We build small assembly and inspection machines and keep them running under service contracts. For the next range we need a compact linear slide module with its own carriage, supplied without motor.

1. Travel: 350 mm, horizontal.
2. Payload: 15 kg, with its centre of gravity over the middle of the carriage and up to 40 mm above the mounting face. Speed 500 mm/s, continuous feed force 170 N.
3. Return to a position within 0.02 mm; run straight within 0.05 mm over the travel.
4. Our motor is a 100 W servo: 0.32 N m rated, 0.95 N m peak, 3,000 rpm. It has a 38 mm square frame about 100 mm long, a 30 mm pilot, four M3 screws on a 45 mm circle and a plain shaft 8 x 25 mm.
5. Our tool plates take four M4 screws on 50 x 42 mm (50 along the travel) and two 3 mm pins, 42 mm apart across the middle.
6. Our frames have two rows of holes 46 mm apart, at 0, 100, 200, 300, 400 and 425 mm, for M4 from above or M5 from below. Two 4 mm pins stand on the centreline at 50 and 350 mm.
7. Room with motor: 620 x 135 x 65 mm high. The body itself, without position switches, may be 60 mm wide. Mass without motor: at most 3.5 kg.
8. Two shifts a day among dust and fine chips, 10 to 35 °C. Fitters must be able to grease it without removing covers, and change wearing drive parts and switches with hand tools.
9. Near limit, home and far limit signals for 24 V inputs that switch to 0 V. A broken lead must stop travel. If the controls fail at full speed, the slide must catch its payload undamaged.
10. 1,200 a year, at a middle price. The maker is a precision machining shop. It can grind loose pieces but not joined ones, and only small tools pay back at this volume.

---

**What 0.32 N m has to do**

The motor is given, so I start there. A toothed belt pulling the carriage directly is the cheap way. Even on a small 20-tooth pulley of 3 mm pitch, 9.5 mm in radius, the motor pulls only 0.32 / 0.0095 = 34 N. I need 170 N, so a belt axis needs a gearbox. A ball screw with 10 mm lead gives 2π x 0.32 x 0.85 / 0.01 = 171 N, and at 3,000 rpm it runs at exactly 500 mm/s. A 5 mm lead would double the force and halve the speed; a 20 mm lead would do the reverse. So the lead is 10 mm and the motor drives it 1:1. The force has no margin beyond the 85% efficiency I assume, and the seals' drag comes out of that.

The screw is 12 mm, rolled, and about 481 mm long between its bearings. With a 9.8 mm root, one end fixed and one supported, its first whirling speed is near 8,000 rpm, so 3,000 is safe. Two 8 x 22 x 7 angular contact bearings, sealed for life, hold the drive end. The far end floats in a 6 x 17 x 6 bearing, so the screw can grow.

**Where the motor goes**

The body's length adds up from the travel: 350 of stroke, 6 of overrun at each end, 64 of slider, and 32 at each end for block nose and buffer make 490 mm. The end blocks bring it to 512. With the motor in line, its 25 mm shaft, a coupling and 100 mm of motor take it to about 647, over the 620 allowed. I fold the motor back beside the body instead. Two 30-tooth pulleys and a 65-tooth HTD 3M belt, 9 mm wide, put the shafts 52.5 mm apart. The drive then adds only an 8 mm plate and a 26 mm cover, and the whole is 546 mm long. The motor slides 1.5 mm each way to tension the belt, and still clears the base by 5 mm.

**A guide inside 60 mm**

Two bought miniature rails beside the screw are the obvious choice. Their carriages are about 20 mm wide each and the nut is 24, which makes 64 before any wall. So the slider becomes its own guide block. It runs on two rows of 3 mm balls, 31 mm apart, between the walls of a 54 mm base, with the nut inside it. Each row has 48 balls in a closed circuit: along the groove, round an acetal cap and back through a bore in the slider.

The base is extruded 6063-T6, too soft for balls, so each wall carries a hardened 100Cr6 strip, 3.6 x 7.5 mm. The usual way to true such strips is to grind them in the base, which this maker can't do. They are ground loose and bedded in 0.1 mm of epoxy, while a ground gauge bar lies in both grooves and sets distance, height and straightness. The bed takes up the errors of the milled channels. The price is that a worn strip means a new base.

The slider is 16MnCr5, milled soft, case-hardened where the balls run, then ground. Its grooves ease off by 0.02 mm toward their ends, so each ball takes up load gradually.

**Catching 15 kg at full speed**

With screw, pulleys and rotor counted, about 22 kg moves: 0.5 x 22 x 0.5² = 2.75 J. A polyurethane ring round the screw at each end, about 550 N/mm, stops that in 3.2 mm, or about 4.3 mm with peak torque still on. Nothing else touches within 5.7 mm. The worst push is 4.3 x 550 = 2.4 kN.

That push sets three checks:
- It acts 27.5 mm above the foot of the end block. The two upper M3 screws, 16 mm above that foot, see about 1.9 kN each, against a proof load near 2.9 kN for class 8.8.
- The payload slows at about 84 m/s² and pushes with 1.27 kN, 84 mm above the balls. Less what the buffer takes back, the guide sees about 90 N m in pitch. I estimate that it dents at 150 N m, with 600 N on a ball.
- The table's floor is 4.5 mm thick and 43 mm long, and each side carries half of 65 N m in twist. That is about 120 MPa in shear before the grease ways are counted, against roughly 160 at yield.

**Keeping chips out**

A bellows needs room for its folds at both ends; a steel strip needs none. The strip is 32 x 0.1 mm and lies on magnets over a 23 mm slot between two extruded side covers. It rises 5.5 mm inside the carriage and passes through a channel in the table. Its bends have a 35 mm radius, so the stress is 203,000 x 0.1 / 70 = 290 MPa. Acetal ramps lift it and acetal bars press it down again. Nitrile wipers sweep the raceways.

The table is milled 6061-T6. Six pads stand 0.5 mm above the moulded carriage cover and carry the tool plate's holes and pins. A grease nipple on each side feeds the nut and both ball circuits with all covers on.

**Signals**

Three photo-interrupters stand on brackets in a T-slot of the side cover, and a steel flag on the table passes through them. They conduct while lit, so a dark fork and a broken lead look the same to the controller. The limits trip 0.5 mm past the stroke, 5.5 mm before the buffers. Peak torque brakes with 0.95 x 2π / 0.01 = 597 N, or 27 m/s², which takes 4.6 mm. The 0.9 mm left gives the drive under 2 ms to answer; a slower one touches the buffer. The limits' leads are clipped in a recess along the base, the home lead runs free for its short way, and all three meet in one socket. Motor cables go straight to the cabinet.

**Assembly and service**

The raceways are bedded first. The slider is filled with balls, takes the nut on its screw, and goes in from the end. The end blocks float 0.2 mm on their screws, and each is tightened with the slider run up to it, so the screw lies true to the guide. Side covers, table and strip follow. The strip's far end is clamped only after the carriage cover is on, because the bars draw in some of its length. Belt drive and sensors come last. To change the belt, a fitter takes off the cover, slackens the motor, pulls off the screw pulley and sets the tension again afterwards. Each sensor comes off with one M3 screw.

**Check against the brief**

- Travel 350 mm: met, with 6 mm to spare at each end.
- Speed 500 mm/s: met at 3,000 rpm. Feed force: 171 N on paper, to be tested with seals fitted. All losses together may take 31 of 201 N; if they take more, the buyer must allow a stronger motor.
- Payload 15 kg and the runaway stop: the sums hold for screws and guide. The table's floor isn't proven until its grease ways are counted, and needs a stronger alloy if they bring it to yield. A crash test must confirm all three, the table's floor first.
- Repeatability and straightness: to be tested. First the nut must be specified free of play, which it isn't yet, and the screw's growth as it warms worked out.
- Motor, tool plate and frame: met. One frame screw, at 400 mm on the sensor side, lies under the far limit's bracket. It goes in before that bracket, or the base is bolted from below.
- Room: met, 546 x 118 x 58 mm, with a body 54 mm wide.
- Mass: estimated at 3 kg, to be weighed.
- Dust and two-shift life: to be tested, once the life of guide and screw is calculated. Greasing and repair with hand tools: met, except for the raceways. These stay open: the buyer must agree to a new base, or the strips must be screwed in.
- Signals: met while the forks are clean. They open upward, and chips in them stop travel; a shield must be added. Broken lead: met for both limits. A broken home lead reads as a carriage that never leaves home, so the controller must be set to stop on that.
- Price: not costed.

Two weak spots remain. Over 15 °C the aluminium base grows about 0.08 mm more than its steel strips, and the epoxy has to bear that; straightness must be measured warm and cold. At peak torque the belt's teeth pull 0.95 / 0.0143 = 66 N, while the motor is set with only 45 N. The slack strand goes loose then. The setting must rise above 66 N, if the motor's shaft may bear it, and I must test that the belt doesn't jump.

design.py (build123d, millimetres) builds the pieces and their assembly, and ends with product, the parts list, where each made piece names the folder of its shop programs. Its other words: bodies: what moves as one, the first standing still; joins: how the copies of a body hold; joints: a tree, each at 0 in the pose drawn; stops: copies that meet at the end of a range; couples: gears, screws, belts and cables; cables: drawn only; order: each copy with the way it comes from, and how far; show: about six seconds of the product at work; stands: false if it is held, hung or bolted down; mounted: what a wall, door or bench holds; hosted: borne by the machine named in part_of; bends: pressed aside as the other moves; part_of: the larger machine; carries: the load of its use; yearly: how many are made in a year; spec: the ratings, loads, sizes and flows of such a product; drives: what moves each axis; tools: tool points with their payload; unit: two parts of one bought reducer or screw. Part 1 of 2:

FILE: design.py
"""Strip-sealed ball screw slide with embedded raceways: 54 wide, 350 stroke, belt drive for a motor folded to the left.
Sold without motor. x runs across the body, y along it from the drive block, z up from the base's underside."""
from functools import cache
from math import cos, pi, radians, sin, sqrt, tan

from build123d import *


# Body
LENGTH, BASE_W, LEDGE_Z = 490, 54, 21
UPPER_W, TOP_Z, OPENING = 38.5, 46, 23
AXIS_Z = 28
RECESS_Z, RECESS = (5, 15), 0.5
FIX_X, FIX_Y = 23, (25, 125, 225, 325, 425, 450)  # for ISO 4762 M4, whose heads clear the side covers
FIX_TAP = 9  # M5 from below
PIN_Y, PIN_D, PIN_DEPTH = (75, 375), 4, 4  # locating holes underneath
FLOOR_Z, TROUGH_X, SOLE_X = 6.5, 16.3, 15
LIP_X, LIP_Z, LIP_CUT = 14.5, 26, 20  # the lip that the side covers are screwed to
LIP_ROOT = 0.2  # the lip overhangs only from so far above the ledge, so that the noses float freely where it is cut back
FOOT_DEPTH, FOOT_PLAY = 1, 0.3  # groove for the side cover's foot
LEAD_IN, END_PLAY = 0.4, 0.2

# Side covers
SIDE_WALL = 1.75
SLOT_Z, SLOT_W = 41.7, 3.2
SLOT_LIP, SLOT_DEPTH, SLOT_ROOM = 1, 3.5, 5.8  # T-slot for DIN 562 M3 nuts
LINE_Z = 36
MAGNET_X, MAGNET_W, MAGNET_T = 13.7, 2.5, 1
NOSE_SCREW_Y, LIP_SCREW_Y, LIP_SCREW_Z = 5, 25, 23.5

# Guide
BALL_D, BALL_X, BALL_Z, RETURN_X, BALLS = 3, 15.5, 14, 8.5, 48
BALL_PLAY = 0.01  # on each flank; taken up by balls picked to size, in steps of 0.002, for a light preload; they are drawn nominal
ARCH_R = 1.6  # Gothic arch, 0.53 x the ball, touched at 45 degrees: a ball bears 600 N, the carriage 150 N m in pitch and 240 N m in roll
RELIEF_W, RELIEF = 1.5, 2.8  # the root of the raceway's groove, in which the scoops and the retainer run
OIL_GROOVE_D, OIL_GROOVE = 1.5, 1.8  # the root of the slider's groove
CROWN_L, CROWN, ENTRY_L, ENTRY = 5, 0.02, 0.5, 0.2  # the slider's grooves ease off toward both ends, so that a ball takes up its load gradually
RACE_GAP, RACE_T, RACE_H, RACE_CHAMFER, RACE_LEAD_IN = 0.4, 3.6, 7.5, 0.5, 2.5
BOND = 0.1  # the epoxy bed round each raceway, which takes up the errors of the milled channel
SLIDER_L, SLIDER_W, SLIDER_FOOT, SLIDER_STEP, NECK_Z, NECK_W, SLIDER_TOP = 64, 28, 7, 20, 43, 22, 46.5
SLIDER_ROOT, RETURN_D, CHANNEL_D, GREASE_D = 0.5, 3.4, 3.2, 3.3
TURN_X, TURN_R = (BALL_X + RETURN_X) / 2, (BALL_X - RETURN_X) / 2
CAP_T, CAP_H, CAP_SCREW_Z, GUIDE_R, GUIDE_L = 7, 12.6, 4.2, 2.3, 4.4
SPIGOT_D, SPIGOT_L, SPIGOT_SEAT, CAP_PLAY = 3.9, 1, 1.2, 0.03  # two hollow spigots locate each return cap in the slider
MOUTH_D, MOUTH_L = 3.6, 0.6  # the turn flares to more than the return bore
WIPER_T, WIPER_LIP, WIPER_PLATE_T = 1, 0.2, 0.5
CAP_BOSS_D, CAP_BOSS = 3.8, 0.8  # the wiper plate is screwed down on these, and squeezes the wiper by a fifth
WIRE_D, WIRE_X, WIRE_LEG, WIRE_R = 0.6, 17.85, 6, 1

# Ball screw and its bearings
SCREW_D, LEAD, TRACK_R, TRACK_D = 12, 10, 6.15, 2.5
NUT_D, NUT_L, RING_M, RING_L, SCREW_WAY = 24, 40, 25, 8, 14
RING_CORE_D = 24.1  # the crests of the ring's thread (6H), which the nut passes after the quench
NUT_KEY_Y = -8
FIXED_BEARING, FAR_BEARING = (8, 22, 7), (6, 17, 6)  # 708, 606
FAR_BEARING_Y, FAR_SEAT = 484, 4
RETAINER_D, RETAINER_T, RETAINER_PCD, BEARING_SINK = 36, 4, 29, 1
RETAINER_GAP = 0.3  # under its flange, so that its spigot clamps the outer rings at any tolerance
SPACER_D, SPACER_L, LOCK_NUT_L = 11.5, 5.5, 6.5
SHAFT_END_D, SHAFT_FLAT = 6, 2.5  # the drive end of an FK8 support: the M8 x 1 lock nut, 6.92 inside, passes over it
# With 15 kg on the table, 22 kg move, counting screw, pulleys and rotor. A bumper (550 N/mm) stops them from 500 mm/s in 3.2,
# and in 4.3 with the motor's peak torque still on; nothing else meets within 5.7.
BUMPER_D, BUMPER_BORE, BUMPER_L, BUMPER_SEAT_D, BUMPER_SEAT = 24, 18, 18, 24.2, 2

# End blocks
END_T, BLOCK_T, BLOCK_H, BLOCK_CHAMFER = 10, 12, 55, 2.5
NOSE_L = 16
END_SCREWS = [(side * 23, z) for side in (-1, 1) for z in (5, 16.5)]  # on these a block floats 0.2 each way, until the ball screw has centred it
END_SCREW_GRIP = 6

# Strip
STRIP_W = 32
STRIP_T, STRIP_RISE, STRIP_SLOPE, STRIP_R, STRIP_FOOT = 0.1, 5.5, 20, 35, 43  # its bends load it with 290 MPa, and stay short of the clamps while a bumper gives
CLAMP_L, CLAMP_T, CLAMP_SCREW_X = 10, 0.5, 7.5

# Carriage
CARRIAGE_Y, STROKE = 71, 350
LIMIT_PAST, OVERRUN = 0.5, 6  # beyond each end of the stroke: where the limit trips, and where the bumper is met
PAD_X, PAD_PITCH, PAD_L, PAD_W, PAD_Z = 21, 25, 13, 7, 58
PAD_PIN_D, PAD_PIN_DEPTH = 3, 6
TABLE_L, TABLE_SHOULDER, TABLE_FLOOR, FLOOR_L, CHANNEL_W = 66, 54.5, 51, 43, 33
BOSS_X, BOSS_L, BOSS_Z, PORT_Z, FLAG_SCREW_Y = 27, 22, 52, 49, 7.5
TABLE_SCREWS = [(sx * 7.5, sy * 13) for sx in (-1, 1) for sy in (-1, 1)]
TABLE_DOWELS = [(0, -18), (0, 18)]
DOWEL_SLOT = 0.6  # the far dowel lies in a slot of the table, so much longer than wide
DEFLECTOR_Y, DEFLECTOR_L, DEFLECTOR_W, DEFLECTOR_SEAT = 22, 16.5, 21, 1.7
DEFLECTOR_SCREW_X, DEFLECTOR_SCREW_Y = 6.5, 27
BAR_D, BAR_L, BAR_Y = 3, 33, 46.5
HOOD_L, HOOD_W, HOOD_Z, HOOD_H = 115, 53, 47, 10.5
HOOD_WALL, HOOD_ROOF = 1.5, 2
HOOD_FLAT_L, HOOD_END_W, HOOD_DROP, HOOD_DRAFT = 84, 44, 4, 1
HOOD_MOUTH_W, HOOD_MOUTH_H = 33, 3.5  # the strip's opening in each end, which also passes over the clamp and its screws

# Belt drive
PLATE_W, PLATE_T, PLATE_CHAMFER = 107, 8, 2
PLATE_HOLE_X = -29
PLATE_SCREWS = [(sx * 15.5, AXIS_Z + sz * 20.5) for sx in (-1, 1) for sz in (-1, 1)]
COVER_W, COVER_H, COVER_DEPTH, COVER_WALL, COVER_DRAFT, COVER_SEAT = 105, 52, 26, 2, 2, 18
COVER_SCREW_X, COVER_SCREW_Z = 48.5, 22
BELT_PITCH, BELT_TEETH, BELT_W, BELT_BACK, BELT_TOOTH_D, BELT_TOOTH_H = 3, 65, 9, 1.2, 1.74, 1.22  # HTD 195-3M-9
TEETH, PULLEY_D, GROOVE_D, GROOVE_DEPTH, TIP_R = 30, 27.9, 1.85, 1.3, 0.3  # HTD 3M grooves
PULLEY_Y, FACE_W = -27, 10  # where the belt's track begins, and its width
FLANGE_D, FLANGE_T, FLARE_D, FLARE = 32, 1, 30, 0.3  # one flange on each pulley, on opposite sides of the belt
HUB_D, HUB_L, HUB_SCREW_ANGLES = 16, 5, (0, 90)  # the screw pulley's hub
COLLAR_D, COLLAR_L, SLIT, CROSS_SLIT = 20, 7.5, 1.5, 1  # the motor pulley's clamp hub
COLLAR_SCREW_X, COLLAR_SEAT, COLLAR_BORE_D = 6.7, 3, 5  # its M2.5 screw, at 1.2 N m, makes it hold about 4 N m
MOTOR_PILOT, MOTOR_PCD, MOTOR_SHAFT = 30, 45, 8  # face of a 100 W servo with a 38 mm frame and a shaft 25 long
TENSION = 1.5  # the motor's travel each way
CARRIER_T, CARRIER_SCREW_Z, CARRIER_GAP = 3, 19, 24

# Sensors
SENSOR_X, SENSOR_Z, SENSOR_W = 31.5, 28, 13.6
SENSORS = [(63, 1), (83.5, -1), (434, 1)]  # near limit, home, far limit: the fork's y, and 1 if the lead leaves toward the drive
FORK_L, FORK_H, FORK_GAP, SENSOR_H, SENSOR_L, PLUG_L, TAIL_L = 7, 15.5, 5, 6.5, 14, 17.5, 17
SENSOR_SCREW_X, SENSOR_SCREW_Y = 3.5, 7
BRACKET_T, BRACKET_W, BRACKET_TOP = 2, 14, 45
FLAG_T, FLAG_STEP_Z, FLAG_NOTCH_Z, FLAG_TIP_Z = 1, 44.3, 43, 37
SOCKET_Y, SOCKET_L, SOCKET_T, SOCKET_GRIP, SOCKET_SCREW_Y = 200, 30, 9.5, 4.2, 10
CLIP_Y, LEAD_D = (50, 130, 270, 335), 3

# Sizes that follow from those above
MID = LENGTH / 2
SIDE_X = UPPER_W / 2 - SIDE_WALL
ARCH_SHIFT = (ARCH_R - BALL_D / 2 - BALL_PLAY) / sqrt(2)  # each flank's centre lies so far beyond the ball's, both ways
CHANNEL_BACK, CHANNEL_H = BALL_X + RACE_GAP + RACE_T + BOND, RACE_H + 2 * BOND
BLOCK_FOOT = AXIS_Z - BLOCK_H / 2
RETAINER_SPIGOT = BEARING_SINK + RETAINER_GAP
SHOULDER_Y = -BLOCK_T + BEARING_SINK + 2 * FIXED_BEARING[2]
PLATE_X, PLATE_FRONT = (BASE_W - PLATE_W) / 2, -BLOCK_T - PLATE_T
MOTOR_X = -(BELT_TEETH - TEETH) * BELT_PITCH / 2
PULLEY_L, GROOVE_R = FACE_W + FLANGE_T, PULLEY_D / 2 - GROOVE_DEPTH + GROOVE_D / 2
FLAG_W = 2 * (SENSORS[2][0] - MID - STROKE / 2 - LIMIT_PAST)
FLAG_BLADE = SENSORS[2][0] - SENSORS[0][0] - STROKE - 2 * LIMIT_PAST
STRIP_CREST = STRIP_FOOT - STRIP_RISE / tan(radians(STRIP_SLOPE))
RECESS_MID = sum(RECESS_Z) / 2
FIX_HOLES = [(side * FIX_X, y) for side in (-1, 1) for y in FIX_Y]
PADS = [(side * PAD_X, k * PAD_PITCH) for side in (-1, 1) for k in (-1, 0, 1)]
PAD_WINDOW = (PAD_W + 0.4, PAD_L + 0.4)
HOOD_SCREWS = [(side * PAD_X, k * PAD_PITCH / 2) for side in (-1, 1) for k in (-1, 1)]
DEFLECTOR_SCREWS = [(sx * DEFLECTOR_SCREW_X, sy * DEFLECTOR_SCREW_Y) for sy in (-1, 1) for sx in (-1, 1)]
COVER_SCREWS = [(sx * COVER_SCREW_X, sz * COVER_SCREW_Z) for sx in (-1, 1) for sz in (-1, 1)]
RETAINER_HOLES = [(sx * RETAINER_PCD / sqrt(8), sz * RETAINER_PCD / sqrt(8)) for sx in (-1, 1) for sz in (-1, 1)]
MOTOR_HOLES = [(sx * MOTOR_PCD / sqrt(8), sz * MOTOR_PCD / sqrt(8)) for sx in (-1, 1) for sz in (-1, 1)]

# ISO metric threads: pitch, tap drill and clearance hole
PITCH = {2: 0.4, 2.5: 0.45, 3: 0.5, 4: 0.7, 5: 0.8}
TAP_DRILL = {2: 1.6, 2.5: 2.05, 3: 2.5, 4: 3.3, 5: 4.2}
CLEAR = {2: 2.2, 2.5: 2.9, 3: 3.4, 4: 4.5}
SINK = 2.24  # ISO 10642: the head's diameter over the thread's

UP, DOWN, RIGHT, LEFT, FAR, NEAR = (0, 0, 1), (0, 0, -1), (1, 0, 0), (-1, 0, 0), (0, 1, 0), (0, -1, 0)
ON, UNDER = (Align.CENTER, Align.CENTER, Align.MIN), (Align.CENTER, Align.CENTER, Align.MAX)


def across(y):
    """The plane across the body at y; it looks toward the drive end."""
    return Plane.XZ.offset(-y)


def facing(spot, way):
    return Location(Plane(spot, z_dir=way))


def both_sides(half):
    """A whole outline from its right half."""
    return [*half, *[(-x, z) for x, z in reversed(half) if x]]


def holes(spots, face, d, depth, mouth=0):
    """Holes into a face that looks that way, with a 90 degree countersink of diameter mouth."""
    with Locations(*[facing(spot, face) for spot in spots]):
        Cylinder(d / 2, depth, align=UNDER, mode=Mode.SUBTRACT)
        if mouth:
            Cone(d / 2, mouth / 2, (mouth - d) / 2, align=UNDER, mode=Mode.SUBTRACT)


def drilled_for(m, depth):
    """How deep the tap drill goes under a blind thread."""
    return depth + 2 * PITCH[m]


def tapped(spots, face, m, depth):
    holes(spots, face, m, depth)
    holes(spots, face, TAP_DRILL[m], drilled_for(m, depth))


def turned(outline):
    """Revolves (radius, z) corners about the z axis."""
    with BuildSketch(Plane.XZ) as section:
        Polygon(*outline, align=None)
    revolve(section.sketch, Axis.Z)


# ---------------------------------------------------------------- the body

def base_outline(stock=0.0):
    """The base's section; with stock, as it leaves the die, before sole and raceway channels are milled."""
    side, channel, mouth = BASE_W / 2, CHANNEL_H / 2 - stock, CHANNEL_H / 2 + LEAD_IN
    return both_sides([
        (SOLE_X - RECESS, RECESS), (SOLE_X + stock, -stock), (side - 0.5, -stock), (side, 0.5),
        (side, RECESS_Z[0]), (side - RECESS, RECESS_Z[0]), (side - RECESS, RECESS_Z[1]), (side, RECESS_Z[1]),
        (side, LEDGE_Z - 0.5), (side - 0.5, LEDGE_Z),
        (UPPER_W / 2 + FOOT_PLAY, LEDGE_Z), (UPPER_W / 2 + FOOT_PLAY, LEDGE_Z - FOOT_DEPTH), (SIDE_X, LEDGE_Z - FOOT_DEPTH),
        (SIDE_X, LIP_Z - 0.5), (SIDE_X - 0.5, LIP_Z), (LIP_X, LIP_Z), (LIP_X, LEDGE_Z + 1), (TROUGH_X, LEDGE_Z + LIP_ROOT),
        (TROUGH_X, BALL_Z + mouth), (TROUGH_X + LEAD_IN + stock, BALL_Z + channel), (CHANNEL_BACK - stock, BALL_Z + channel),
        (CHANNEL_BACK - stock, BALL_Z - channel), (TROUGH_X + LEAD_IN + stock, BALL_Z - channel), (TROUGH_X, BALL_Z - mouth),
        (TROUGH_X, FLOOR_Z + 0.5), (TROUGH_X - 0.5, FLOOR_Z)])


END_TAP, LIP_SCREWS_Y, SOCKET_TAP = 7, (LIP_SCREW_Y, LENGTH - LIP_SCREW_Y), 4.5


def make_base():
    with BuildPart() as base:
        with BuildSketch(across(LENGTH)):
            Polygon(*base_outline(), align=None)
        extrude(amount=LENGTH, dir=NEAR)
        with Locations((0, 0, LEDGE_Z), (0, LENGTH, LEDGE_Z)):  # the lips make way for the end blocks' noses
            Box(BASE_W, 2 * LIP_CUT, LIP_Z, align=ON, mode=Mode.SUBTRACT)
        holes([(x, y, 0) for x, y in FIX_HOLES], DOWN, TAP_DRILL[5], LEDGE_Z)
        holes([(x, y, 0) for x, y in FIX_HOLES], DOWN, 5, FIX_TAP)
        holes([(0, y, RECESS) for y in PIN_Y], DOWN, PIN_D, PIN_DEPTH)
        for y, face in ((0, NEAR), (LENGTH, FAR)):
            tapped([(x, y, z) for x, z in END_SCREWS], face, 3, END_TAP)
        for side, face in ((-1, LEFT), (1, RIGHT)):
            holes([(side * SIDE_X, y, LIP_SCREW_Z) for y in LIP_SCREWS_Y], face, 2, SIDE_X - LIP_X)
        tapped([(BASE_W / 2 - RECESS, SOCKET_Y + k * SOCKET_SCREW_Y, RECESS_MID) for k in (-1, 1)], RIGHT, 2.5, SOCKET_TAP)
    return base.part


def ball_groove(run):
    """A Gothic arch along y about the ball row; it deepens toward +x. run: (y, how far the flanks are eased there)."""
    with BuildPart() as groove:
        for flank, mode in ((-1, Mode.ADD), (1, Mode.INTERSECT)):
            centre = (-ARCH_SHIFT, 0, flank * ARCH_SHIFT)
            with BuildSketch(Plane(centre, x_dir=LEFT, z_dir=DOWN)):
                Polygon((0, run[0][0]), *[(ARCH_R + ease, y) for y, ease in run], (0, run[-1][0]), align=None)
            revolve(axis=Axis(centre, FAR), mode=mode)
    return groove.part


def make_raceway():
    """Its origin lies on the ball row."""
    with BuildPart() as raceway:
        with BuildSketch(across(0)) as section:
            with Locations((RACE_GAP + RACE_T / 2, 0)):
                Rectangle(RACE_T, RACE_H)
            chamfer(section.vertices().group_by(Axis.X)[-1], RACE_CHAMFER)
            Rectangle(RELIEF, RELIEF_W, align=(Align.MIN, Align.CENTER), mode=Mode.SUBTRACT)
        extrude(amount=MID - END_PLAY, both=True)
        add(ball_groove([(-MID, 0), (MID, 0)]), mode=Mode.SUBTRACT)
        with Locations(*[facing((0, end * (MID - END_PLAY), 0), RIGHT) for end in (-1, 1)]):  # lead-ins for balls and wipers
            Cone(RACE_LEAD_IN, 0, RACE_LEAD_IN, align=ON, mode=Mode.SUBTRACT)
    return raceway.part


def side_cover_outline():
    out, inner, back = UPPER_W / 2, OPENING / 2, UPPER_W / 2 - SLOT_DEPTH
    low, high, wall = SLOT_Z - SLOT_ROOM / 2, SLOT_Z + SLOT_ROOM / 2, 1.2
    groove = MAGNET_W / 2 + 0.05
    return [
        (SIDE_X, LEDGE_Z - FOOT_DEPTH), (out, LEDGE_Z - FOOT_DEPTH), (out, LINE_Z - 0.4), (out - 0.4, LINE_Z), (out, LINE_Z + 0.4),
        (out, SLOT_Z - SLOT_W / 2), (out - SLOT_LIP, SLOT_Z - SLOT_W / 2), (out - SLOT_LIP, low), (back, low), (back, high),
        (out - SLOT_LIP, high), (out - SLOT_LIP, SLOT_Z + SLOT_W / 2), (out, SLOT_Z + SLOT_W / 2), (out, TOP_Z - 0.5), (out - 0.5, TOP_Z),
        (MAGNET_X + groove, TOP_Z), (MAGNET_X + groove, TOP_Z - MAGNET_T), (MAGNET_X - groove, TOP_Z - MAGNET_T), (MAGNET_X - groove, TOP_Z),
        (inner, TOP_Z), (inner, TOP_Z - MAGNET_T - wall), (back - wall, TOP_Z - MAGNET_T - wall), (back - wall, low - wall), (SIDE_X, low - wall)]


SIDE_HOLES = [(end * (MID - y), z) for y, z in ((NOSE_SCREW_Y, AXIS_Z), (LIP_SCREW_Y, LIP_SCREW_Z)) for end in (-1, 1)]


def make_side_cover():
    with BuildPart() as cover:
        with BuildSketch(across(0)):
            Polygon(*side_cover_outline(), align=None)
        extrude(amount=MID - END_PLAY, both=True)
        holes([(UPPER_W / 2, y, z) for y, z in SIDE_HOLES], RIGHT, CLEAR[2], SIDE_WALL, 2 * SINK)
    return cover.part


NOSE = both_sides([(12, 13), (SIDE_X, 25), (SIDE_X, 31), (9.9, TOP_Z)])  # fills the body's section
CLAMP_TAP, NOSE_TAP = 6.5, 4


def nose():
    """What both end blocks have: a nose that reaches into the body, and the holes that fasten block, strip, side covers and bumper."""
    with BuildSketch(across(0)) as section:
        Polygon(*NOSE, align=None)
    extrude(section.sketch, NOSE_L, dir=FAR)
    holes([(0, NOSE_L, AXIS_Z)], FAR, BUMPER_SEAT_D, BUMPER_SEAT, BUMPER_SEAT_D + 2 * LEAD_IN)
    holes([(x, 0, z) for x, z in END_SCREWS], FAR, CLEAR[3], END_SCREW_GRIP)
    holes([(x, -END_SCREW_GRIP, z) for x, z in END_SCREWS], FAR, 6, BLOCK_T)
    tapped([(side * CLAMP_SCREW_X, CLAMP_L / 2, TOP_Z) for side in (-1, 1)], UP, 2.5, CLAMP_TAP)
    for side, face in ((-1, LEFT), (1, RIGHT)):
        tapped([(side * SIDE_X, NOSE_SCREW_Y, AXIS_Z)], face, 2, NOSE_TAP)


END_OUTLINE = both_sides([(BASE_W / 2, BLOCK_FOOT), (BASE_W / 2, LEDGE_Z), (UPPER_W / 2, LEDGE_Z), (UPPER_W / 2, TOP_Z)])


def make_end_block():
    with BuildPart() as block:
        with BuildSketch(across(0)):
            Polygon(*END_OUTLINE, align=None)
        extrude(amount=END_T, dir=NEAR)
        nose()
        holes([(0, NOSE_L - BUMPER_SEAT, AXIS_Z)], FAR, FAR_BEARING[1], NOSE_L - BUMPER_SEAT + FAR_SEAT, FAR_BEARING[1] + 2 * LEAD_IN)
    return block.part


BLOCK_OUTLINE = both_sides([(BASE_W / 2, BLOCK_FOOT), (BASE_W / 2, BLOCK_FOOT + BLOCK_H - BLOCK_CHAMFER), (BASE_W / 2 - BLOCK_CHAMFER, BLOCK_FOOT + BLOCK_H)])
RETAINER_TAP, PLATE_TAP = 7, 7.5


def make_drive_block():
    with BuildPart() as block:
        with BuildSketch(across(0)):
            Polygon(*BLOCK_OUTLINE, align=None)
        extrude(amount=BLOCK_T, dir=NEAR)
        nose()
        holes([(0, -BLOCK_T, AXIS_Z)], NEAR, BUMPER_BORE, BLOCK_T + NOSE_L)
        holes([(0, -BLOCK_T, AXIS_Z)], NEAR, FIXED_BEARING[1], BLOCK_T + SHOULDER_Y, FIXED_BEARING[1] + 2 * LEAD_IN)
        tapped([(x, -BLOCK_T, AXIS_Z + z) for x, z in RETAINER_HOLES], NEAR, 3, RETAINER_TAP)
        tapped([(x, -BLOCK_T, z) for x, z in PLATE_SCREWS], NEAR, 4, PLATE_TAP)
    return block.part


def strip_line(lift):
    """The corners (y, z) of the strip's way through the carriage, lift above its underside."""
    return [(y, TOP_Z + lift + rise) for y, rise in ((-STRIP_FOOT, 0), (-STRIP_CREST, STRIP_RISE), (STRIP_CREST, STRIP_RISE), (STRIP_FOOT, 0))]


CLAMP_SCREWS = [(side * CLAMP_SCREW_X, y) for y in (CLAMP_L / 2, LENGTH - CLAMP_L / 2) for side in (-1, 1)]


def make_dust_strip():
    """Flat when free; drawn as it lies over the carriage at home."""
    with BuildPart() as strip:
        with BuildSketch(Plane.YZ):
            with BuildLine():
                level = TOP_Z + STRIP_T / 2
                FilletPolyline((0, level), *[(CARRIAGE_Y + y, z) for y, z in strip_line(STRIP_T / 2)], (LENGTH, level), radius=STRIP_R)
                offset(amount=STRIP_T / 2, side=Side.BOTH)
            make_face()
            with Locations((MID, TOP_Z)):
                Rectangle(LENGTH, 4 * STRIP_RISE, mode=Mode.INTERSECT)
        extrude(amount=STRIP_W / 2, both=True)
        holes([(x, y, TOP_Z + STRIP_T) for x, y in CLAMP_SCREWS], UP, CLEAR[2.5], 1)
    return strip.part


def make_strip_clamp():
    with BuildPart() as clamp:
        with BuildSketch():
            RectangleRounded(STRIP_W, CLAMP_L, 0.5)
            with GridLocations(2 * CLAMP_SCREW_X, 0, 2, 1):
                Circle(CLEAR[2.5] / 2, mode=Mode.SUBTRACT)
        extrude(amount=CLAMP_T)
    return clamp.part


# ---------------------------------------------------------------- the carriage (origins under its middle)

SLIDER_OUTLINE = both_sides([
    (BALL_X - RACE_GAP, SLIDER_FOOT), (BALL_X - RACE_GAP, SLIDER_STEP), (SLIDER_W / 2, SLIDER_STEP),
    (SLIDER_W / 2, NECK_Z), (NECK_W / 2, NECK_Z), (NECK_W / 2, SLIDER_TOP)])
CAP_SCREWS = [(side * TURN_X, BALL_Z + k * CAP_SCREW_Z) for side in (-1, 1) for k in (-1, 1)]
CAP_TAP, TABLE_TAP, TABLE_DRILL, TABLE_DOWEL_IN, RING_TAP = 4.5, 9.5, 11, 3.5, RING_L + 1.5
GREASE_DEPTH = SLIDER_TOP - BALL_Z - RETURN_D / 2 - 0.4  # only the drill's point breaks into the return bore
SPIGOT_LEAD_IN = 0.2
GROOVE_END = [(SLIDER_L / 2 - CROWN_L, 0), (SLIDER_L / 2 - ENTRY_L, CROWN), (SLIDER_L / 2, ENTRY)]


def make_slider():
    with BuildPart() as slider:
        with BuildSketch(across(0)) as section:
            Polygon(*SLIDER_OUTLINE, align=None)
            fillet([section.vertices().sort_by_distance((side * w / 2, z))[0] for side in (-1, 1) for w, z in ((SLIDER_W, SLIDER_STEP), (NECK_W, NECK_Z))], SLIDER_ROOT)
            for side in (-1, 1):
                with Locations((side * (BALL_X - OIL_GROOVE + OIL_GROOVE_D / 2), BALL_Z)):
                    Circle(OIL_GROOVE_D / 2, mode=Mode.SUBTRACT)
                with Locations((side * RETURN_X, BALL_Z)):
                    Circle(RETURN_D / 2, mode=Mode.SUBTRACT)
            with Locations((0, AXIS_Z)):
                Circle(SCREW_WAY / 2, mode=Mode.SUBTRACT)
        extrude(amount=SLIDER_L / 2, both=True)
        with Locations(*[Pos(side * BALL_X, 0, BALL_Z) * Rot(Z=90 + 90 * side) for side in (-1, 1)]):
            add(ball_groove([*[(-y, ease) for y, ease in GROOVE_END[::-1]], *GROOVE_END]), mode=Mode.SUBTRACT)
        holes([(0, -SLIDER_L / 2, AXIS_Z)], NEAR, NUT_D, RING_L + NUT_L)
        holes([(0, -SLIDER_L / 2, AXIS_Z)], NEAR, RING_M, RING_TAP)
        for end, face in ((-1, NEAR), (1, FAR)):
            spots = [(x, end * SLIDER_L / 2, z) for x, z in CAP_SCREWS]
            holes(spots, face, SPIGOT_D, SPIGOT_SEAT, SPIGOT_D + 2 * SPIGOT_LEAD_IN)
            tapped(spots, face, 2, CAP_TAP)
        holes([(x, y, SLIDER_TOP) for x, y in [*TABLE_SCREWS, (0, NUT_KEY_Y)]], UP, 4, TABLE_TAP)
        holes([(x, y, SLIDER_TOP) for x, y in TABLE_SCREWS], UP, TAP_DRILL[4], TABLE_DRILL)
        holes([(x, y, SLIDER_TOP) for x, y in TABLE_DOWELS], UP, 3, TABLE_DOWEL_IN + 0.5)
        tapped([(x, y, SLIDER_TOP) for x, y in DEFLECTOR_SCREWS], UP, 2, CAP_TAP)
        holes([(side * RETURN_X, 0, SLIDER_TOP) for side in (-1, 1)], UP, GREASE_D, GREASE_DEPTH)
        with Locations(*[(side * RETURN_X, 0, SLIDER_TOP - GREASE_DEPTH) for side in (-1, 1)]):
            Cone(0, GREASE_D / 2, GREASE_D / 2 / tan(radians(59)), align=UNDER, mode=Mode.SUBTRACT)
    return slider.part


RING_PIN_D, RING_PIN_PCD, RING_PIN_DEPTH = 2.5, 19, 3


def make_nut_ring():
    with BuildPart() as ring:
        turned([(SCREW_WAY / 2, 0), (RING_M / 2 - 0.7, 0), (RING_M / 2, 0.7), (RING_M / 2, RING_L - 0.7), (RING_M / 2 - 0.7, RING_L), (SCREW_WAY / 2, RING_L)])
        holes([(side * RING_PIN_PCD / 2, 0, RING_L) for side in (-1, 1)], UP, RING_PIN_D, RING_PIN_DEPTH)  # for a pin spanner
    return ring.part


def both_halves(half):
    """A whole outline from its upper half."""
    return [(x, -z) for x, z in half] + half[::-1]


SCOOP_L, CAP_CORE = 5.8, 2.9
SCOOP_HALF = [(-0.2, 1.3), (0.3, 1.3), (0.9, 0.95), (1.2, 0.55), (2, 0.55)]  # about the ball row, 0.2 clear of the raceway
CAP_HALF = [(-6.4, 2), (-1.6, CAP_H / 2), (TURN_R + 0.1, CAP_H / 2)]  # about the middle of the turn
CAP_OUTLINE = both_halves(CAP_HALF)


def cap_cores():
    """Two pockets in the return cap's back, where it would be too thick to mould."""
    with BuildPart() as cores:
        with Locations(*[(-CAP_CORE, side * CAP_CORE, CAP_T) for side in (-1, 1)]):
            Cone(0.7, 0.8, 3, align=UNDER)
        fillet(cores.edges().group_by(Axis.Z)[0], 0.4)
    return cores.part


def turn_mouth(x):
    """The flare at one end of the turn."""
    with Locations((x, 0, 0)):
        Cone(MOUTH_D / 2, CHANNEL_D / 2 - 0.1, MOUTH_L, align=ON, mode=Mode.SUBTRACT)


def make_return_cap():
    """z = 0 lies on the slider's end. The scoop carries the turn's outer wall right up to it: its tip runs in the root of
    the raceway's groove, 0.1 under the balls, and lifts them on a tangent."""
    with BuildPart() as cap:
        with BuildSketch(Plane.XY.offset(CAP_T)):
            Polygon(*CAP_OUTLINE, align=None)
        extrude(amount=-CAP_T, taper=0.6)
        with BuildSketch(Plane.XY.offset(SCOOP_L)):
            Polygon(*both_halves([(TURN_R + x, y) for x, y in SCOOP_HALF]), align=None)
        extrude(amount=-SCOOP_L, taper=0.6)
        with BuildSketch():
            with Locations((TURN_R, 0)):
                Circle(CHANNEL_D / 2)
            Rectangle(TURN_R, CHANNEL_D, align=(Align.MIN, Align.CENTER))
            Rectangle(GUIDE_R, GUIDE_L, align=(Align.MIN, Align.CENTER))
        revolve(axis=Axis.Y, mode=Mode.SUBTRACT)
        turn_mouth(-TURN_R)
        with Locations((WIRE_X - TURN_X, 0, CAP_T)):  # the retainer's leg lies in this groove
            Box(2 * WIRE_LEG + 1, 1, WIRE_D, align=UNDER, mode=Mode.SUBTRACT)
        with Locations(*[(0, k * CAP_SCREW_Z, CAP_T) for k in (-1, 1)]):
            Cone(CAP_BOSS_D / 2, CAP_BOSS_D / 2 - 0.03, CAP_BOSS, align=ON)
        with GridLocations(0, 2 * CAP_SCREW_Z, 1, 2):
            Cone(SPIGOT_D / 2 - CAP_PLAY, (SPIGOT_D - CAP_PLAY) / 2, SPIGOT_L, align=UNDER)
        holes([(0, k * CAP_SCREW_Z, CAP_T + CAP_BOSS) for k in (-1, 1)], UP, CLEAR[2], CAP_T + CAP_BOSS + SPIGOT_L)
        add(cap_cores(), mode=Mode.SUBTRACT)
    return cap.part


def make_return_guide():
    """The inner half of the turn."""
    with BuildPart() as guide:
        with BuildSketch():
            Rectangle(GUIDE_R - CAP_PLAY, GUIDE_L - 2 * CAP_PLAY, align=(Align.MIN, Align.CENTER))
            with Locations((TURN_R, 0)):
                Circle(CHANNEL_D / 2, mode=Mode.SUBTRACT)
        revolve(axis=Axis((0, 0, 0), NEAR), revolution_arc=180)
        for side in (-1, 1):
            turn_mouth(side * TURN_R)
    return guide.part


WIPER_NOTCH, WIPER_LIP_D = CAP_BOSS_D / 2 + 0.1, BALL_D + 2 * WIPER_LIP
WIPER_OUTLINE = both_halves([CAP_HALF[0], (-WIPER_NOTCH, CAP_H / 2 - 0.4), (-WIPER_NOTCH, CAP_SCREW_Z - WIPER_NOTCH), (WIPER_NOTCH, CAP_SCREW_Z - WIPER_NOTCH), (WIPER_NOTCH, CAP_H / 2), CAP_HALF[-1],
                             (CAP_HALF[-1][0], RELIEF_W / 2), (TURN_R + RELIEF, RELIEF_W / 2)])


def make_wiper():
    """The cap's outline, notched for its bosses, with a lip that is larger than the raceway's groove and a tongue for its root. Drawn free, before it is squeezed."""
    with BuildPart() as wiper:
        with BuildSketch():
            Polygon(*WIPER_OUTLINE, align=None)
            with Locations((TURN_R, 0)):
                Circle(WIPER_LIP_D / 2)
        extrude(amount=WIPER_T)
    return wiper.part


def make_wiper_plate():
    with BuildPart() as plate:
        with BuildSketch():
            Polygon(*CAP_OUTLINE, align=None)
            with GridLocations(0, 2 * CAP_SCREW_Z, 1, 2):
                Circle(CLEAR[2] / 2, mode=Mode.SUBTRACT)
        extrude(amount=WIPER_PLATE_T)
    return plate.part


WIRE_HALF = SLIDER_L / 2 + CAP_T - WIRE_D / 2


def make_ball_retainer():
    with BuildPart() as wire:
        with BuildLine() as way:
            FilletPolyline((-WIRE_LEG, -WIRE_HALF), (0, -WIRE_HALF), (0, WIRE_HALF), (-WIRE_LEG, WIRE_HALF), radius=WIRE_R)
        with BuildSketch(Plane((-WIRE_LEG, -WIRE_HALF, 0), z_dir=RIGHT)):
            Circle(WIRE_D / 2)
        sweep(path=way.line)
    return wire.part


TABLE_W, TABLE_CORNER, FLOOR_CORNER = 2 * PAD_X + PAD_W, 1, 3
HOOD_TAP, FLAG_TAP, NIPPLE_L, PORT_D, TABLE_DOWEL_SEAT = 4.8, 5, 4, 2, 3.2


def make_table():
    with BuildPart() as table:
        with BuildSketch(Plane.XY.offset(SLIDER_TOP)):
            RectangleRounded(TABLE_W, TABLE_L, TABLE_CORNER)
        extrude(amount=TABLE_SHOULDER - SLIDER_TOP)
        with Locations((0, 0, SLIDER_TOP)):
            Box(2 * BOSS_X, BOSS_L, BOSS_Z - SLIDER_TOP, align=ON)
        with Locations(*[(x, y, TABLE_SHOULDER) for x, y in PADS]):
            Box(PAD_W, PAD_L, PAD_Z - TABLE_SHOULDER, align=ON)
        with Locations((0, 0, TABLE_FLOOR)):  # the strip's channel
            Box(CHANNEL_W, TABLE_L, PAD_Z, align=ON, mode=Mode.SUBTRACT)
        with BuildSketch(Plane.XY.offset(SLIDER_TOP)):  # room for the deflectors
            with GridLocations(0, FLOOR_L + TABLE_L, 1, 2):
                RectangleRounded(CHANNEL_W, TABLE_L, FLOOR_CORNER)
        extrude(amount=PAD_Z, mode=Mode.SUBTRACT)
        holes([(x, y, PAD_Z) for x, y in PADS if y], UP, 4, PAD_Z - SLIDER_TOP)
        holes([(x, y, PAD_Z) for x, y in PADS if not y], UP, PAD_PIN_D, PAD_PIN_DEPTH)
        tapped([(x, y, TABLE_SHOULDER) for x, y in HOOD_SCREWS], UP, 2, HOOD_TAP)
        holes([(x, y, TABLE_FLOOR) for x, y in TABLE_SCREWS], UP, CLEAR[4], TABLE_FLOOR - SLIDER_TOP, 4 * SINK)
        holes([(*TABLE_DOWELS[0], SLIDER_TOP)], DOWN, 3, TABLE_DOWEL_SEAT)  # hole and slot are stepped, so that no dowel can rise against the strip
        with BuildSketch(Plane.XY.offset(SLIDER_TOP)):
            with Locations(TABLE_DOWELS[1]):
                SlotCenterToCenter(DOWEL_SLOT, 3, rotation=90)
        extrude(amount=TABLE_DOWEL_SEAT, mode=Mode.SUBTRACT)
        holes([(x, y, SLIDER_TOP) for x, y in TABLE_DOWELS], DOWN, PORT_D, TABLE_FLOOR - SLIDER_TOP)
        for side, face in ((-1, LEFT), (1, RIGHT)):
            tapped([(side * BOSS_X, k * FLAG_SCREW_Y, PORT_Z) for k in (-1, 1)], face, 2.5, FLAG_TAP)
            tapped([(side * BOSS_X, 0, PORT_Z)], face, 3, NIPPLE_L + 1)
            holes([(side * BOSS_X, 0, PORT_Z)], face, PORT_D, BOSS_X - RETURN_X + 0.5)
            holes([(side * RETURN_X, 0, SLIDER_TOP)], DOWN, PORT_D, PORT_Z - SLIDER_TOP)
    return table.part


def deflector_room():
    with BuildPart() as room:
        with BuildSketch():
            with Locations((0, 5.5)):
                RectangleRounded(5, 7, 1.5)
        extrude(amount=2.2, taper=2)
        fillet(room.edges().group_by(Axis.Z)[-1], 0.6)
    return room.part


def make_deflector():
    """The ramp that the strip slides over; its origin is the inner end of its underside."""
    ramp = [(y - DEFLECTOR_Y, z - SLIDER_TOP) for y, z in strip_line(-0.03)]
    with BuildPart() as deflector:
        with BuildSketch():
            with Locations((0, DEFLECTOR_L / 2)):
                RectangleRounded(DEFLECTOR_W, DEFLECTOR_L, 1)
        extrude(amount=STRIP_RISE, taper=1)
        with BuildSketch(Plane.YZ):
            with BuildLine():
                FilletPolyline(*ramp[1:], radius=STRIP_R)
                Polyline(ramp[3], (ramp[1][0], ramp[3][1]), ramp[1])
            make_face()
        extrude(amount=DEFLECTOR_W, both=True, mode=Mode.INTERSECT)
        add(deflector_room(), mode=Mode.SUBTRACT)
        screws = [(side * DEFLECTOR_SCREW_X, DEFLECTOR_SCREW_Y - DEFLECTOR_Y) for side in (-1, 1)]
        holes([(x, y, DEFLECTOR_SEAT) for x, y in screws], UP, CLEAR[2], DEFLECTOR_SEAT)
        with Locations(*[(x, y, DEFLECTOR_SEAT) for x, y in screws]):
            Cone(2.1, 2.2, STRIP_RISE, align=ON, mode=Mode.SUBTRACT)
    return deflector.part


def make_sliding_bar():
    with BuildPart() as bar:
        Cylinder(BAR_D / 2, BAR_L)
    return bar.part


BAR_Z = TOP_Z + STRIP_T + 0.12 + BAR_D / 2  # on the foot of the strip's arch


def hood_body(inset, roof, edge):
    """The carriage cover's shape, inset by wall and roof, with its upper edges rounded; z = 0 is its rim."""
    half_l, flat, half_w = HOOD_L / 2 - inset, HOOD_FLAT_L / 2 - inset / 7, HOOD_W / 2 - inset
    end_w, top = HOOD_END_W / 2 - 0.75 * inset, HOOD_H - roof
    fall = HOOD_DROP / (HOOD_L - HOOD_FLAT_L) * 2
    with BuildPart() as body:
        with BuildSketch() as plan:
            Polygon(*both_sides([(end_w, -half_l), (half_w, -flat), (half_w, flat), (end_w, half_l)]), align=None)
            fillet([v for v in plan.vertices() if abs(v.Y) < flat + 1], 20 - inset)
            fillet([v for v in plan.vertices() if abs(v.Y) > half_l - 1], 2.5 - inset)
        extrude(amount=HOOD_H + 1, taper=HOOD_DRAFT)
        with BuildSketch(Plane.YZ) as side:
            Polygon(*both_sides([(half_l + 1, 0), (half_l + 1, top - fall * (half_l + 1 - flat)), (flat, top)]), align=None)
            fillet(side.vertices().group_by(Axis.Y)[-1], 10 - inset)
        extrude(amount=HOOD_W, both=True, mode=Mode.INTERSECT)
        upper = body.edges().filter_by(lambda e: e.bounding_box().min.Z > 1)
        fillet([e for e in upper if abs(e.center().X) > 1 or abs(e.center().Y) > half_l - 1], edge)
    return body.part


def hood_room():
    """All that is hollow under the carriage cover."""
    with BuildPart() as room:
        add(hood_body(HOOD_WALL, HOOD_ROOF, 0.5))
        with Locations(*[(x, y, HOOD_H - HOOD_ROOF) for x, y in PADS]):  # the pads' windows run on through the rounded corner under the roof
            Box(*PAD_WINDOW, 1, align=UNDER)
        with Locations(*[(x, y, TABLE_SHOULDER - HOOD_Z) for x, y in HOOD_SCREWS]):  # screw bosses
            Cone(3.2, 3.3, 3, align=ON, mode=Mode.SUBTRACT)
        with BuildSketch(Plane.XY.offset(0.5)):  # ribs that carry the sliding bars, and stop their ends
            with Locations(*[(side * x, end * (BAR_Y + 0.5)) for side in (-1, 1) for x in (4, 12, BAR_L / 2 + 0.9) for end in (-1, 1)]):
                Rectangle(1, 7)
        extrude(amount=HOOD_H, taper=-0.6, mode=Mode.SUBTRACT)
        with BuildSketch(Plane.YZ):
            with Locations((-BAR_Y, BAR_Z - HOOD_Z), (BAR_Y, BAR_Z - HOOD_Z)):
                Circle(BAR_D / 2 + 0.05)
            with GridLocations(2 * BAR_Y, 0, 2, 1):
                Rectangle(BAR_D + 0.1, BAR_Z - HOOD_Z, align=(Align.CENTER, Align.MIN))
        extrude(amount=BAR_L / 2 - 1, both=True)
        with BuildSketch():  # windows for the table's side bosses
            Rectangle(HOOD_W + 4, BOSS_L + 1.4)
        extrude(amount=BOSS_Z - HOOD_Z + 0.3, taper=3)
        with BuildSketch():  # the strip's openings
            with GridLocations(0, HOOD_L - HOOD_WALL, 1, 2):
                Rectangle(HOOD_MOUTH_W, 4 * HOOD_WALL)
        extrude(amount=HOOD_MOUTH_H, taper=3)
    return room.part


HOOD_SEAT = TABLE_SHOULDER + 1.3


def make_carriage_cover():
    with BuildPart() as hood:
        add(hood_body(0, 0, 0.8))
        add(hood_room(), mode=Mode.SUBTRACT)
        with BuildSketch(Plane.XY.offset(HOOD_H - HOOD_ROOF)):
            with Locations(*PADS):
                Rectangle(*PAD_WINDOW)
        extrude(amount=HOOD_ROOF, taper=-HOOD_DRAFT, mode=Mode.SUBTRACT)
        holes([(x, y, HOOD_H) for x, y in HOOD_SCREWS], UP, CLEAR[2], HOOD_Z + HOOD_H - TABLE_SHOULDER)
        holes([(x, y, HOOD_H) for x, y in HOOD_SCREWS], UP, 4.3, HOOD_Z + HOOD_H - HOOD_SEAT)
    return hood.part


FLAG_BLADE_X = SENSOR_X - FLAG_T / 2


def make_flag():
    t, x0, x1, z0 = FLAG_T, BOSS_X, FLAG_BLADE_X, FLAG_STEP_Z
    with BuildPart() as flag:
        with BuildSketch(across(0)) as section:
            Polygon((x0, BOSS_Z), (x0, z0), (x1, z0), (x1, FLAG_TIP_Z), (x1 + t, FLAG_TIP_Z), (x1 + t, z0 + t), (x0 + t, z0 + t), (x0 + t, BOSS_Z), align=None)
            for corner, radius in (((x0, z0), 2 * t), ((x1 + t, z0 + t), 2 * t), ((x1, z0), t), ((x0 + t, z0 + t), t)):
                fillet(section.vertices().sort_by_distance(corner)[0], radius)
        extrude(amount=FLAG_W / 2, both=True)
        with Locations((SENSOR_X, FLAG_W / 2 - FLAG_BLADE, FLAG_NOTCH_Z)):
            Box(2 * t, FLAG_W, FLAG_W, align=(Align.CENTER, Align.MAX, Align.MAX), mode=Mode.SUBTRACT)
        holes([(x0 + t, k * FLAG_SCREW_Y, PORT_Z) for k in (-1, 0, 1)], RIGHT, CLEAR[2.5], t)  # the middle one is for the grease gun
    return flag.part


# ---------------------------------------------------------------- the belt drive (z points out of the drive end)

def make_bearing_retainer():
    bore, spigot, rim = BUMPER_BORE / 2, FIXED_BEARING[1] / 2 - 0.03, RETAINER_D / 2 - 0.03
    with BuildPart() as retainer:
        turned([(bore, -RETAINER_SPIGOT), (spigot - 0.3, -RETAINER_SPIGOT), (spigot, 0.3 - RETAINER_SPIGOT), (spigot, 0), (rim, 0),
                (rim, RETAINER_T - 0.3), (rim - 0.3, RETAINER_T), (bore, RETAINER_T)])
        holes([(x, y, RETAINER_T) for x, y in RETAINER_HOLES], UP, CLEAR[3], RETAINER_T)
    return retainer.part


def make_bearing_spacer():
    bore, out = FIXED_BEARING[0] / 2 + 0.05, SPACER_D / 2
    with BuildPart() as spacer:
        turned([(bore, 0), (out - 0.3, 0), (out, 0.3), (out, SPACER_L - 0.3), (out - 0.3, SPACER_L), (bore, SPACER_L)])
    return spacer.part


PLATE_OUTLINE = [(PLATE_X + x, z) for x, z in both_sides([
    (PLATE_W / 2 - PLATE_CHAMFER, -BLOCK_H / 2), (PLATE_W / 2, PLATE_CHAMFER - BLOCK_H / 2),
    (PLATE_W / 2, BLOCK_H / 2 - PLATE_CHAMFER), (PLATE_W / 2 - PLATE_CHAMFER, BLOCK_H / 2)])]
PLATE_COUNTERBORE, PLATE_HOLE_TAP = 4.3, 8


def make_motor_plate():
    """Its origin lies on the screw's axis, in the face that meets drive block and motor."""
    with BuildPart() as plate:
        with BuildSketch():
            Polygon(*PLATE_OUTLINE, align=None)
            with Locations((MOTOR_X, 0)):
                SlotCenterToCenter(2 * TENSION, MOTOR_PILOT + 0.1, mode=Mode.SUBTRACT)
                with Locations(*MOTOR_HOLES):
                    SlotCenterToCenter(2 * TENSION, CLEAR[3], mode=Mode.SUBTRACT)
        extrude(amount=PLATE_T)
        holes([(0, 0, 0)], DOWN, RETAINER_D, PLATE_T, RETAINER_D + 2 * LEAD_IN)
        holes([(x, z - AXIS_Z, PLATE_T) for x, z in PLATE_SCREWS], UP, CLEAR[4], PLATE_T)
        holes([(x, z - AXIS_Z, PLATE_T) for x, z in PLATE_SCREWS], UP, 7.5, PLATE_COUNTERBORE)
        holes([(PLATE_X + x, z, PLATE_T) for x, z in COVER_SCREWS] + [(MOTOR_X, k * CARRIER_SCREW_Z, PLATE_T) for k in (-1, 1)], UP, 3, PLATE_T)
        tapped([(PLATE_HOLE_X, BLOCK_H / 2, PLATE_T / 2)], FAR, 4, PLATE_HOLE_TAP)  # for the motor cable's anchor
    return plate.part


CARRIER_OUTLINE = both_halves([(-21.5, 14.5), (-13.5, 23), (18.5, 23), (21.5, 20)])


def make_motor_carrier():
    """The nut plate for the motor's four screws; it slides with the motor to tension the belt. The key reaches the pulley's clamp screw through its open side."""
    with BuildPart() as carrier:
        with BuildSketch():
            Polygon(*CARRIER_OUTLINE, align=None)
            with Locations((-CARRIER_GAP / 2, 0)):
                SlotCenterToCenter(CARRIER_GAP, CARRIER_GAP, mode=Mode.SUBTRACT)
            with GridLocations(0, 2 * CARRIER_SCREW_Z, 1, 2):
                SlotCenterToCenter(2 * TENSION, CLEAR[3], mode=Mode.SUBTRACT)
        extrude(amount=CARRIER_T)
        holes([(x, y, CARRIER_T) for x, y in MOTOR_HOLES], UP, 3, CARRIER_T)
    return carrier.part


def pulley_body(bore_d, hub_d, hub_l):
    """What both pulleys have: teeth that are open at z = 0, then the flange, then the hub."""
    hub, end = hub_d / 2, PULLEY_L + hub_l
    with BuildSketch() as teeth:
        Circle(PULLEY_D / 2)
        with PolarLocations(GROOVE_R, TEETH):
            Circle(GROOVE_D / 2, mode=Mode.SUBTRACT)
        fillet(teeth.vertices(), TIP_R)
    extrude(teeth.sketch, FACE_W)
    turned([(0, FACE_W), (FLARE_D / 2, FACE_W), (FLANGE_D / 2, FACE_W + FLARE), (FLANGE_D / 2, PULLEY_L), (hub, PULLEY_L), (hub, end - 0.3), (hub - 0.3, end), (0, end)])
    holes([(0, 0, 0)], DOWN, bore_d, end, bore_d + 0.6)
    holes([(0, 0, end)], UP, bore_d, hub_l, bore_d + 0.6)


def radial(angle, radius, z):
    """A spot at that radius, and the way out through it."""
    way = (cos(radians(angle)), sin(radians(angle)), 0)
    return (radius * way[0], radius * way[1], z), way


HUB_SCREW_Z = PULLEY_L + HUB_L / 2


def make_screw_pulley():
    with BuildPart() as pulley:
        pulley_body(SHAFT_END_D, HUB_D, HUB_L)
        for angle in HUB_SCREW_ANGLES:
            spot, way = radial(angle, HUB_D / 2, HUB_SCREW_Z)
            holes([spot], way, 3, HUB_D / 2)
    return pulley.part


COLLAR_SCREW_Z = PULLEY_L + (CROSS_SLIT + COLLAR_L) / 2


def make_motor_pulley():
    """It is clamped on the motor's own shaft, hub first. Two slits free one jaw of the hub, which the screw draws shut."""
    with BuildPart() as pulley:
        pulley_body(MOTOR_SHAFT, COLLAR_D, COLLAR_L)
        with Locations((0, -SLIT / 2, PULLEY_L)):
            Box(FLANGE_D, FLANGE_D, CROSS_SLIT, align=(Align.CENTER, Align.MIN, Align.MIN), mode=Mode.SUBTRACT)
            Box(COLLAR_D, SLIT, COLLAR_L, align=Align.MIN, mode=Mode.SUBTRACT)
        spot = [(COLLAR_SCREW_X, COLLAR_D / 2, COLLAR_SCREW_Z)]
        holes(spot, FAR, COLLAR_BORE_D, COLLAR_D / 2 - COLLAR_SEAT)
        holes(spot, FAR, CLEAR[2.5], COLLAR_D / 2)
        holes(spot, FAR, 2.5, COLLAR_D)
    return pulley.part


def cover_corners(radius, z):
    """Rounded squares that reach from beyond the belt cover's corners to radius inside its screws."""
    reach = 8
    with BuildSketch(Plane.XY.offset(z)) as corners:
        with GridLocations(2 * (COVER_SCREW_X + reach), 2 * (COVER_SCREW_Z + reach), 2, 2):
            RectangleRounded(2 * (reach + radius), 2 * (reach + radius), radius)
    return corners.sketch

def belt_cover_room():
    with BuildPart() as room:
        with BuildSketch():
            Rectangle(COVER_W - 2 * COVER_WALL, COVER_H - 2 * COVER_WALL)
        extrude(amount=COVER_DEPTH - COVER_WALL, taper=COVER_DRAFT)
        extrude(cover_corners(3.2, 0), COVER_DEPTH, taper=-1, mode=Mode.SUBTRACT)
        extrude(cover_corners(3.1 + COVER_WALL, COVER_SEAT - COVER_WALL), COVER_DEPTH, taper=-COVER_DRAFT, mode=Mode.SUBTRACT)
        fillet(room.edges().group_by(Axis.Z)[-1], 0.8)
    return room.part


def make_belt_cover():
    with BuildPart() as cover:
        with BuildSketch():
            RectangleRounded(COVER_W, COVER_H, 2.5)
        extrude(amount=COVER_DEPTH, taper=COVER_DRAFT)
        chamfer(cover.edges().group_by(Axis.Z)[-1], 1.2)
        extrude(cover_corners(3.1, COVER_SEAT), COVER_DEPTH, taper=-COVER_DRAFT, mode=Mode.SUBTRACT)
        add(belt_cover_room(), mode=Mode.SUBTRACT)
        with Locations(*[(x, y, 0) for x, y in COVER_SCREWS]):
            Cone(CLEAR[3] / 2, CLEAR[3] / 2 + 0.2, COVER_SEAT, align=ON, mode=Mode.SUBTRACT)
    return cover.part


BRACKET_END = SENSOR_X + SENSOR_W / 2


def make_sensor_bracket():
    t, x0, z0 = BRACKET_T, UPPER_W / 2, SENSOR_Z - BRACKET_T
    with BuildPart() as bracket:
        with BuildSketch(across(0)) as section:
            Polygon((x0, BRACKET_TOP), (x0, z0), (BRACKET_END, z0), (BRACKET_END, z0 + t), (x0 + t, z0 + t), (x0 + t, BRACKET_TOP), align=None)
            for corner, radius in (((x0, z0), 2 * t), ((x0 + t, z0 + t), t)):
                fillet(section.vertices().sort_by_distance(corner)[0], radius)
        extrude(amount=BRACKET_W / 2, both=True)
        holes([(x0 + t, 0, SLOT_Z)], RIGHT, CLEAR[3], t)
        holes([(SENSOR_X + side * SENSOR_SCREW_X, 0, SENSOR_Z) for side in (-1, 1)], UP, CLEAR[2.5], t)
    return bracket.part


# ---------------------------------------------------------------- bought parts

def socket(across_flats, top, depth):
    with BuildSketch(Plane.XY.offset(top)) as hexagon:
        RegularPolygon(across_flats / 2, 6, major_radius=False)
    extrude(hexagon.sketch, -depth, mode=Mode.SUBTRACT)


def shank(m, length):
    return [(0, -length), (0.38 * m, -length), (m / 2, 0.12 * m - length)]


@cache
def make_cap_screw(m, length):
    head, key = {2: (3.8, 1.5), 2.5: (4.5, 2), 3: (5.5, 2.5), 4: (7, 3)}[m]
    with BuildPart() as screw:
        turned([*shank(m, length), (m / 2, 0), (head / 2, 0), (head / 2, 0.9 * m), (head / 2 - 0.1 * m, m), (0, m)])
        socket(key, m, 0.55 * m)
    return screw.part


@cache
def make_button_screw(m, length):
    head, high, key = {2.5: (4.7, 1.4, 1.5), 3: (5.7, 1.65, 2)}[m]
    with BuildPart() as screw:
        with BuildSketch(Plane.XZ):
            with BuildLine():
                Polyline((0.22 * head, high), (0, high), *shank(m, length), (m / 2, 0), (head / 2, 0), (head / 2, 0.15 * high))
                RadiusArc((head / 2, 0.15 * high), (0.22 * head, high), -0.55 * head)
            make_face()
        revolve(axis=Axis.Z)
        socket(key, high, 0.6 * high)
    return screw.part


@cache
def make_countersunk_screw(m, length):
    with BuildPart() as screw:
        turned([*shank(m, length), (m / 2, (1 - SINK) * m / 2), (SINK * m / 2, 0), (0, 0)])
        socket({2: 1.3, 3: 2, 4: 2.5}[m], 0, 0.44 * m)
    return screw.part


@cache
def make_pan_screw(length):
    with BuildPart() as screw:
        turned([*shank(2, length), (1, 0), (2, 0), (2, 0.7), (1.7, 1.25), (1.2, 1.6), (0, 1.6)])
        with Locations((0, 0, 1.6)):
            Box(2, 0.5, 0.9, align=UNDER, mode=Mode.SUBTRACT)
            Box(0.5, 2, 0.9, align=UNDER, mode=Mode.SUBTRACT)
    return screw.part


@cache
def make_set_screw(m, length):
    with BuildPart() as screw:
        turned([*shank(m, length), (m / 2, 0), (0, 0)])
        socket(m / 2, 0, 0.39 * length)
    return screw.part


@cache
def make_dowel(length):
    with BuildPart() as dowel:
        Cylinder(1.5, length, align=ON)
        chamfer(dowel.edges().filter_by(GeomType.CIRCLE), 0.3)
    return dowel.part


def make_ball():
    with BuildPart() as ball:
        Sphere(BALL_D / 2)
    return ball.part


def make_inner_ring(size):
    bore, out, width = size
    with BuildPart() as ring:
        land = bore / 2 + 0.14 * (out - bore)
        turned([(bore / 2, 0.2), (bore / 2 + 0.2, 0), (land, 0), (land, width), (bore / 2 + 0.2, width), (bore / 2, width - 0.2)])
    return ring.part


def make_outer_ring(size):
    """With the balls and the shields, which lie a little under its faces."""
    bore, out, width = size
    with BuildPart() as ring:
        inner, land = bore / 2 + 0.14 * (out - bore) + 0.1, out / 2 - 0.16 * (out - bore)
        turned([(inner, 0.3), (land, 0.3), (land, 0), (out / 2 - 0.3, 0), (out / 2, 0.3), (out / 2, width - 0.3), (out / 2 - 0.3, width),
                (land, width), (land, width - 0.3), (inner, width - 0.3)])
    return ring.part


SCREW_TIP = PULLEY_Y - PULLEY_L - HUB_L
CLIP_GROOVE_Y = FAR_BEARING_Y + FAR_BEARING[2]
LOCK_NUT_Y = -BLOCK_T + BEARING_SINK - SPACER_L


def make_ball_screw():
    """Along z, which is the body's y. Its ends come machined."""
    end, journal, far, r = SHAFT_END_D / 2 - 0.005, FIXED_BEARING[0] / 2, FAR_BEARING[0] / 2, SCREW_D / 2
    tip = CLIP_GROOVE_Y + 2.5
    with BuildPart() as track:  # one turn of the right-handed ball track
        with BuildLine() as helix:
            Helix(LEAD, LEAD, TRACK_R)
        with BuildSketch(Plane.XZ):
            with Locations((TRACK_R, 0)):
                Circle(TRACK_D / 2)
        sweep(path=helix.line, is_frenet=True)
    with BuildPart() as screw:
        turned([(0, SCREW_TIP), (end - 0.4, SCREW_TIP), (end, SCREW_TIP + 0.4), (end, PULLEY_Y), (journal, PULLEY_Y), (journal, SHOULDER_Y),
                (r - 0.3, SHOULDER_Y), (r, SHOULDER_Y + 0.3), (r, FAR_BEARING_Y - 2), (4.4, FAR_BEARING_Y - 0.4), (4.4, FAR_BEARING_Y), (far, FAR_BEARING_Y),
                (far, CLIP_GROOVE_Y), (2.5, CLIP_GROOVE_Y), (2.5, CLIP_GROOVE_Y + 0.75), (far, CLIP_GROOVE_Y + 0.75), (far, tip - 0.4), (far - 0.4, tip), (0, tip)])
        with Locations((SHAFT_FLAT, 0, SCREW_TIP)):
            Box(2, SHAFT_END_D, HUB_L + 2, align=(Align.MIN, Align.CENTER, Align.MIN), mode=Mode.SUBTRACT)
        with Locations(*[Pos(Z=y) * Rot(Z=90) for y in range(SHOULDER_Y + 5, FAR_BEARING_Y - LEAD - 4, LEAD)]):
            add(track.part, mode=Mode.SUBTRACT)
    return screw.part


NUT_Y, NUT_KEY_DEPTH = -SLIDER_L / 2 + RING_L, 1.5


def make_ball_nut():
    """Along z, from the end that the ring presses on; with a keyway, and a grease groove that leads to its balls."""
    r, bore, groove = NUT_D / 2 - 0.01, SCREW_D / 2 + 0.05, -NUT_Y
    with BuildPart() as nut:
        turned([(bore, 0), (r - 0.5, 0), (r, 0.5), (r, groove - 1.5), (r - 1, groove - 1.5), (r - 1, groove + 1.5), (r, groove + 1.5),
                (r, NUT_L - 0.5), (r - 0.5, NUT_L), (bore, NUT_L)])
        holes([(r, 0, groove)], RIGHT, 2, r)
        with BuildSketch(Plane((0, NUT_KEY_DEPTH - NUT_D / 2, NUT_KEY_Y - NUT_Y), x_dir=UP, z_dir=NEAR)):
            SlotOverall(10, 4.05)
        extrude(amount=NUT_KEY_DEPTH, mode=Mode.SUBTRACT)
    return nut.part


def make_lock_nut():
    with BuildPart() as nut:
        turned([(4, 0), (SPACER_D / 2, 0), (SPACER_D / 2, 0.8), (8, 0.8), (8, LOCK_NUT_L - 0.3), (7.7, LOCK_NUT_L), (4, LOCK_NUT_L)])
        Box(14, 20, 2 * LOCK_NUT_L, mode=Mode.INTERSECT)
        holes([(0, 8, LOCK_SCREW_Z)], FAR, 3, 6)
    return nut.part


LOCK_SCREW_Z = 3.7
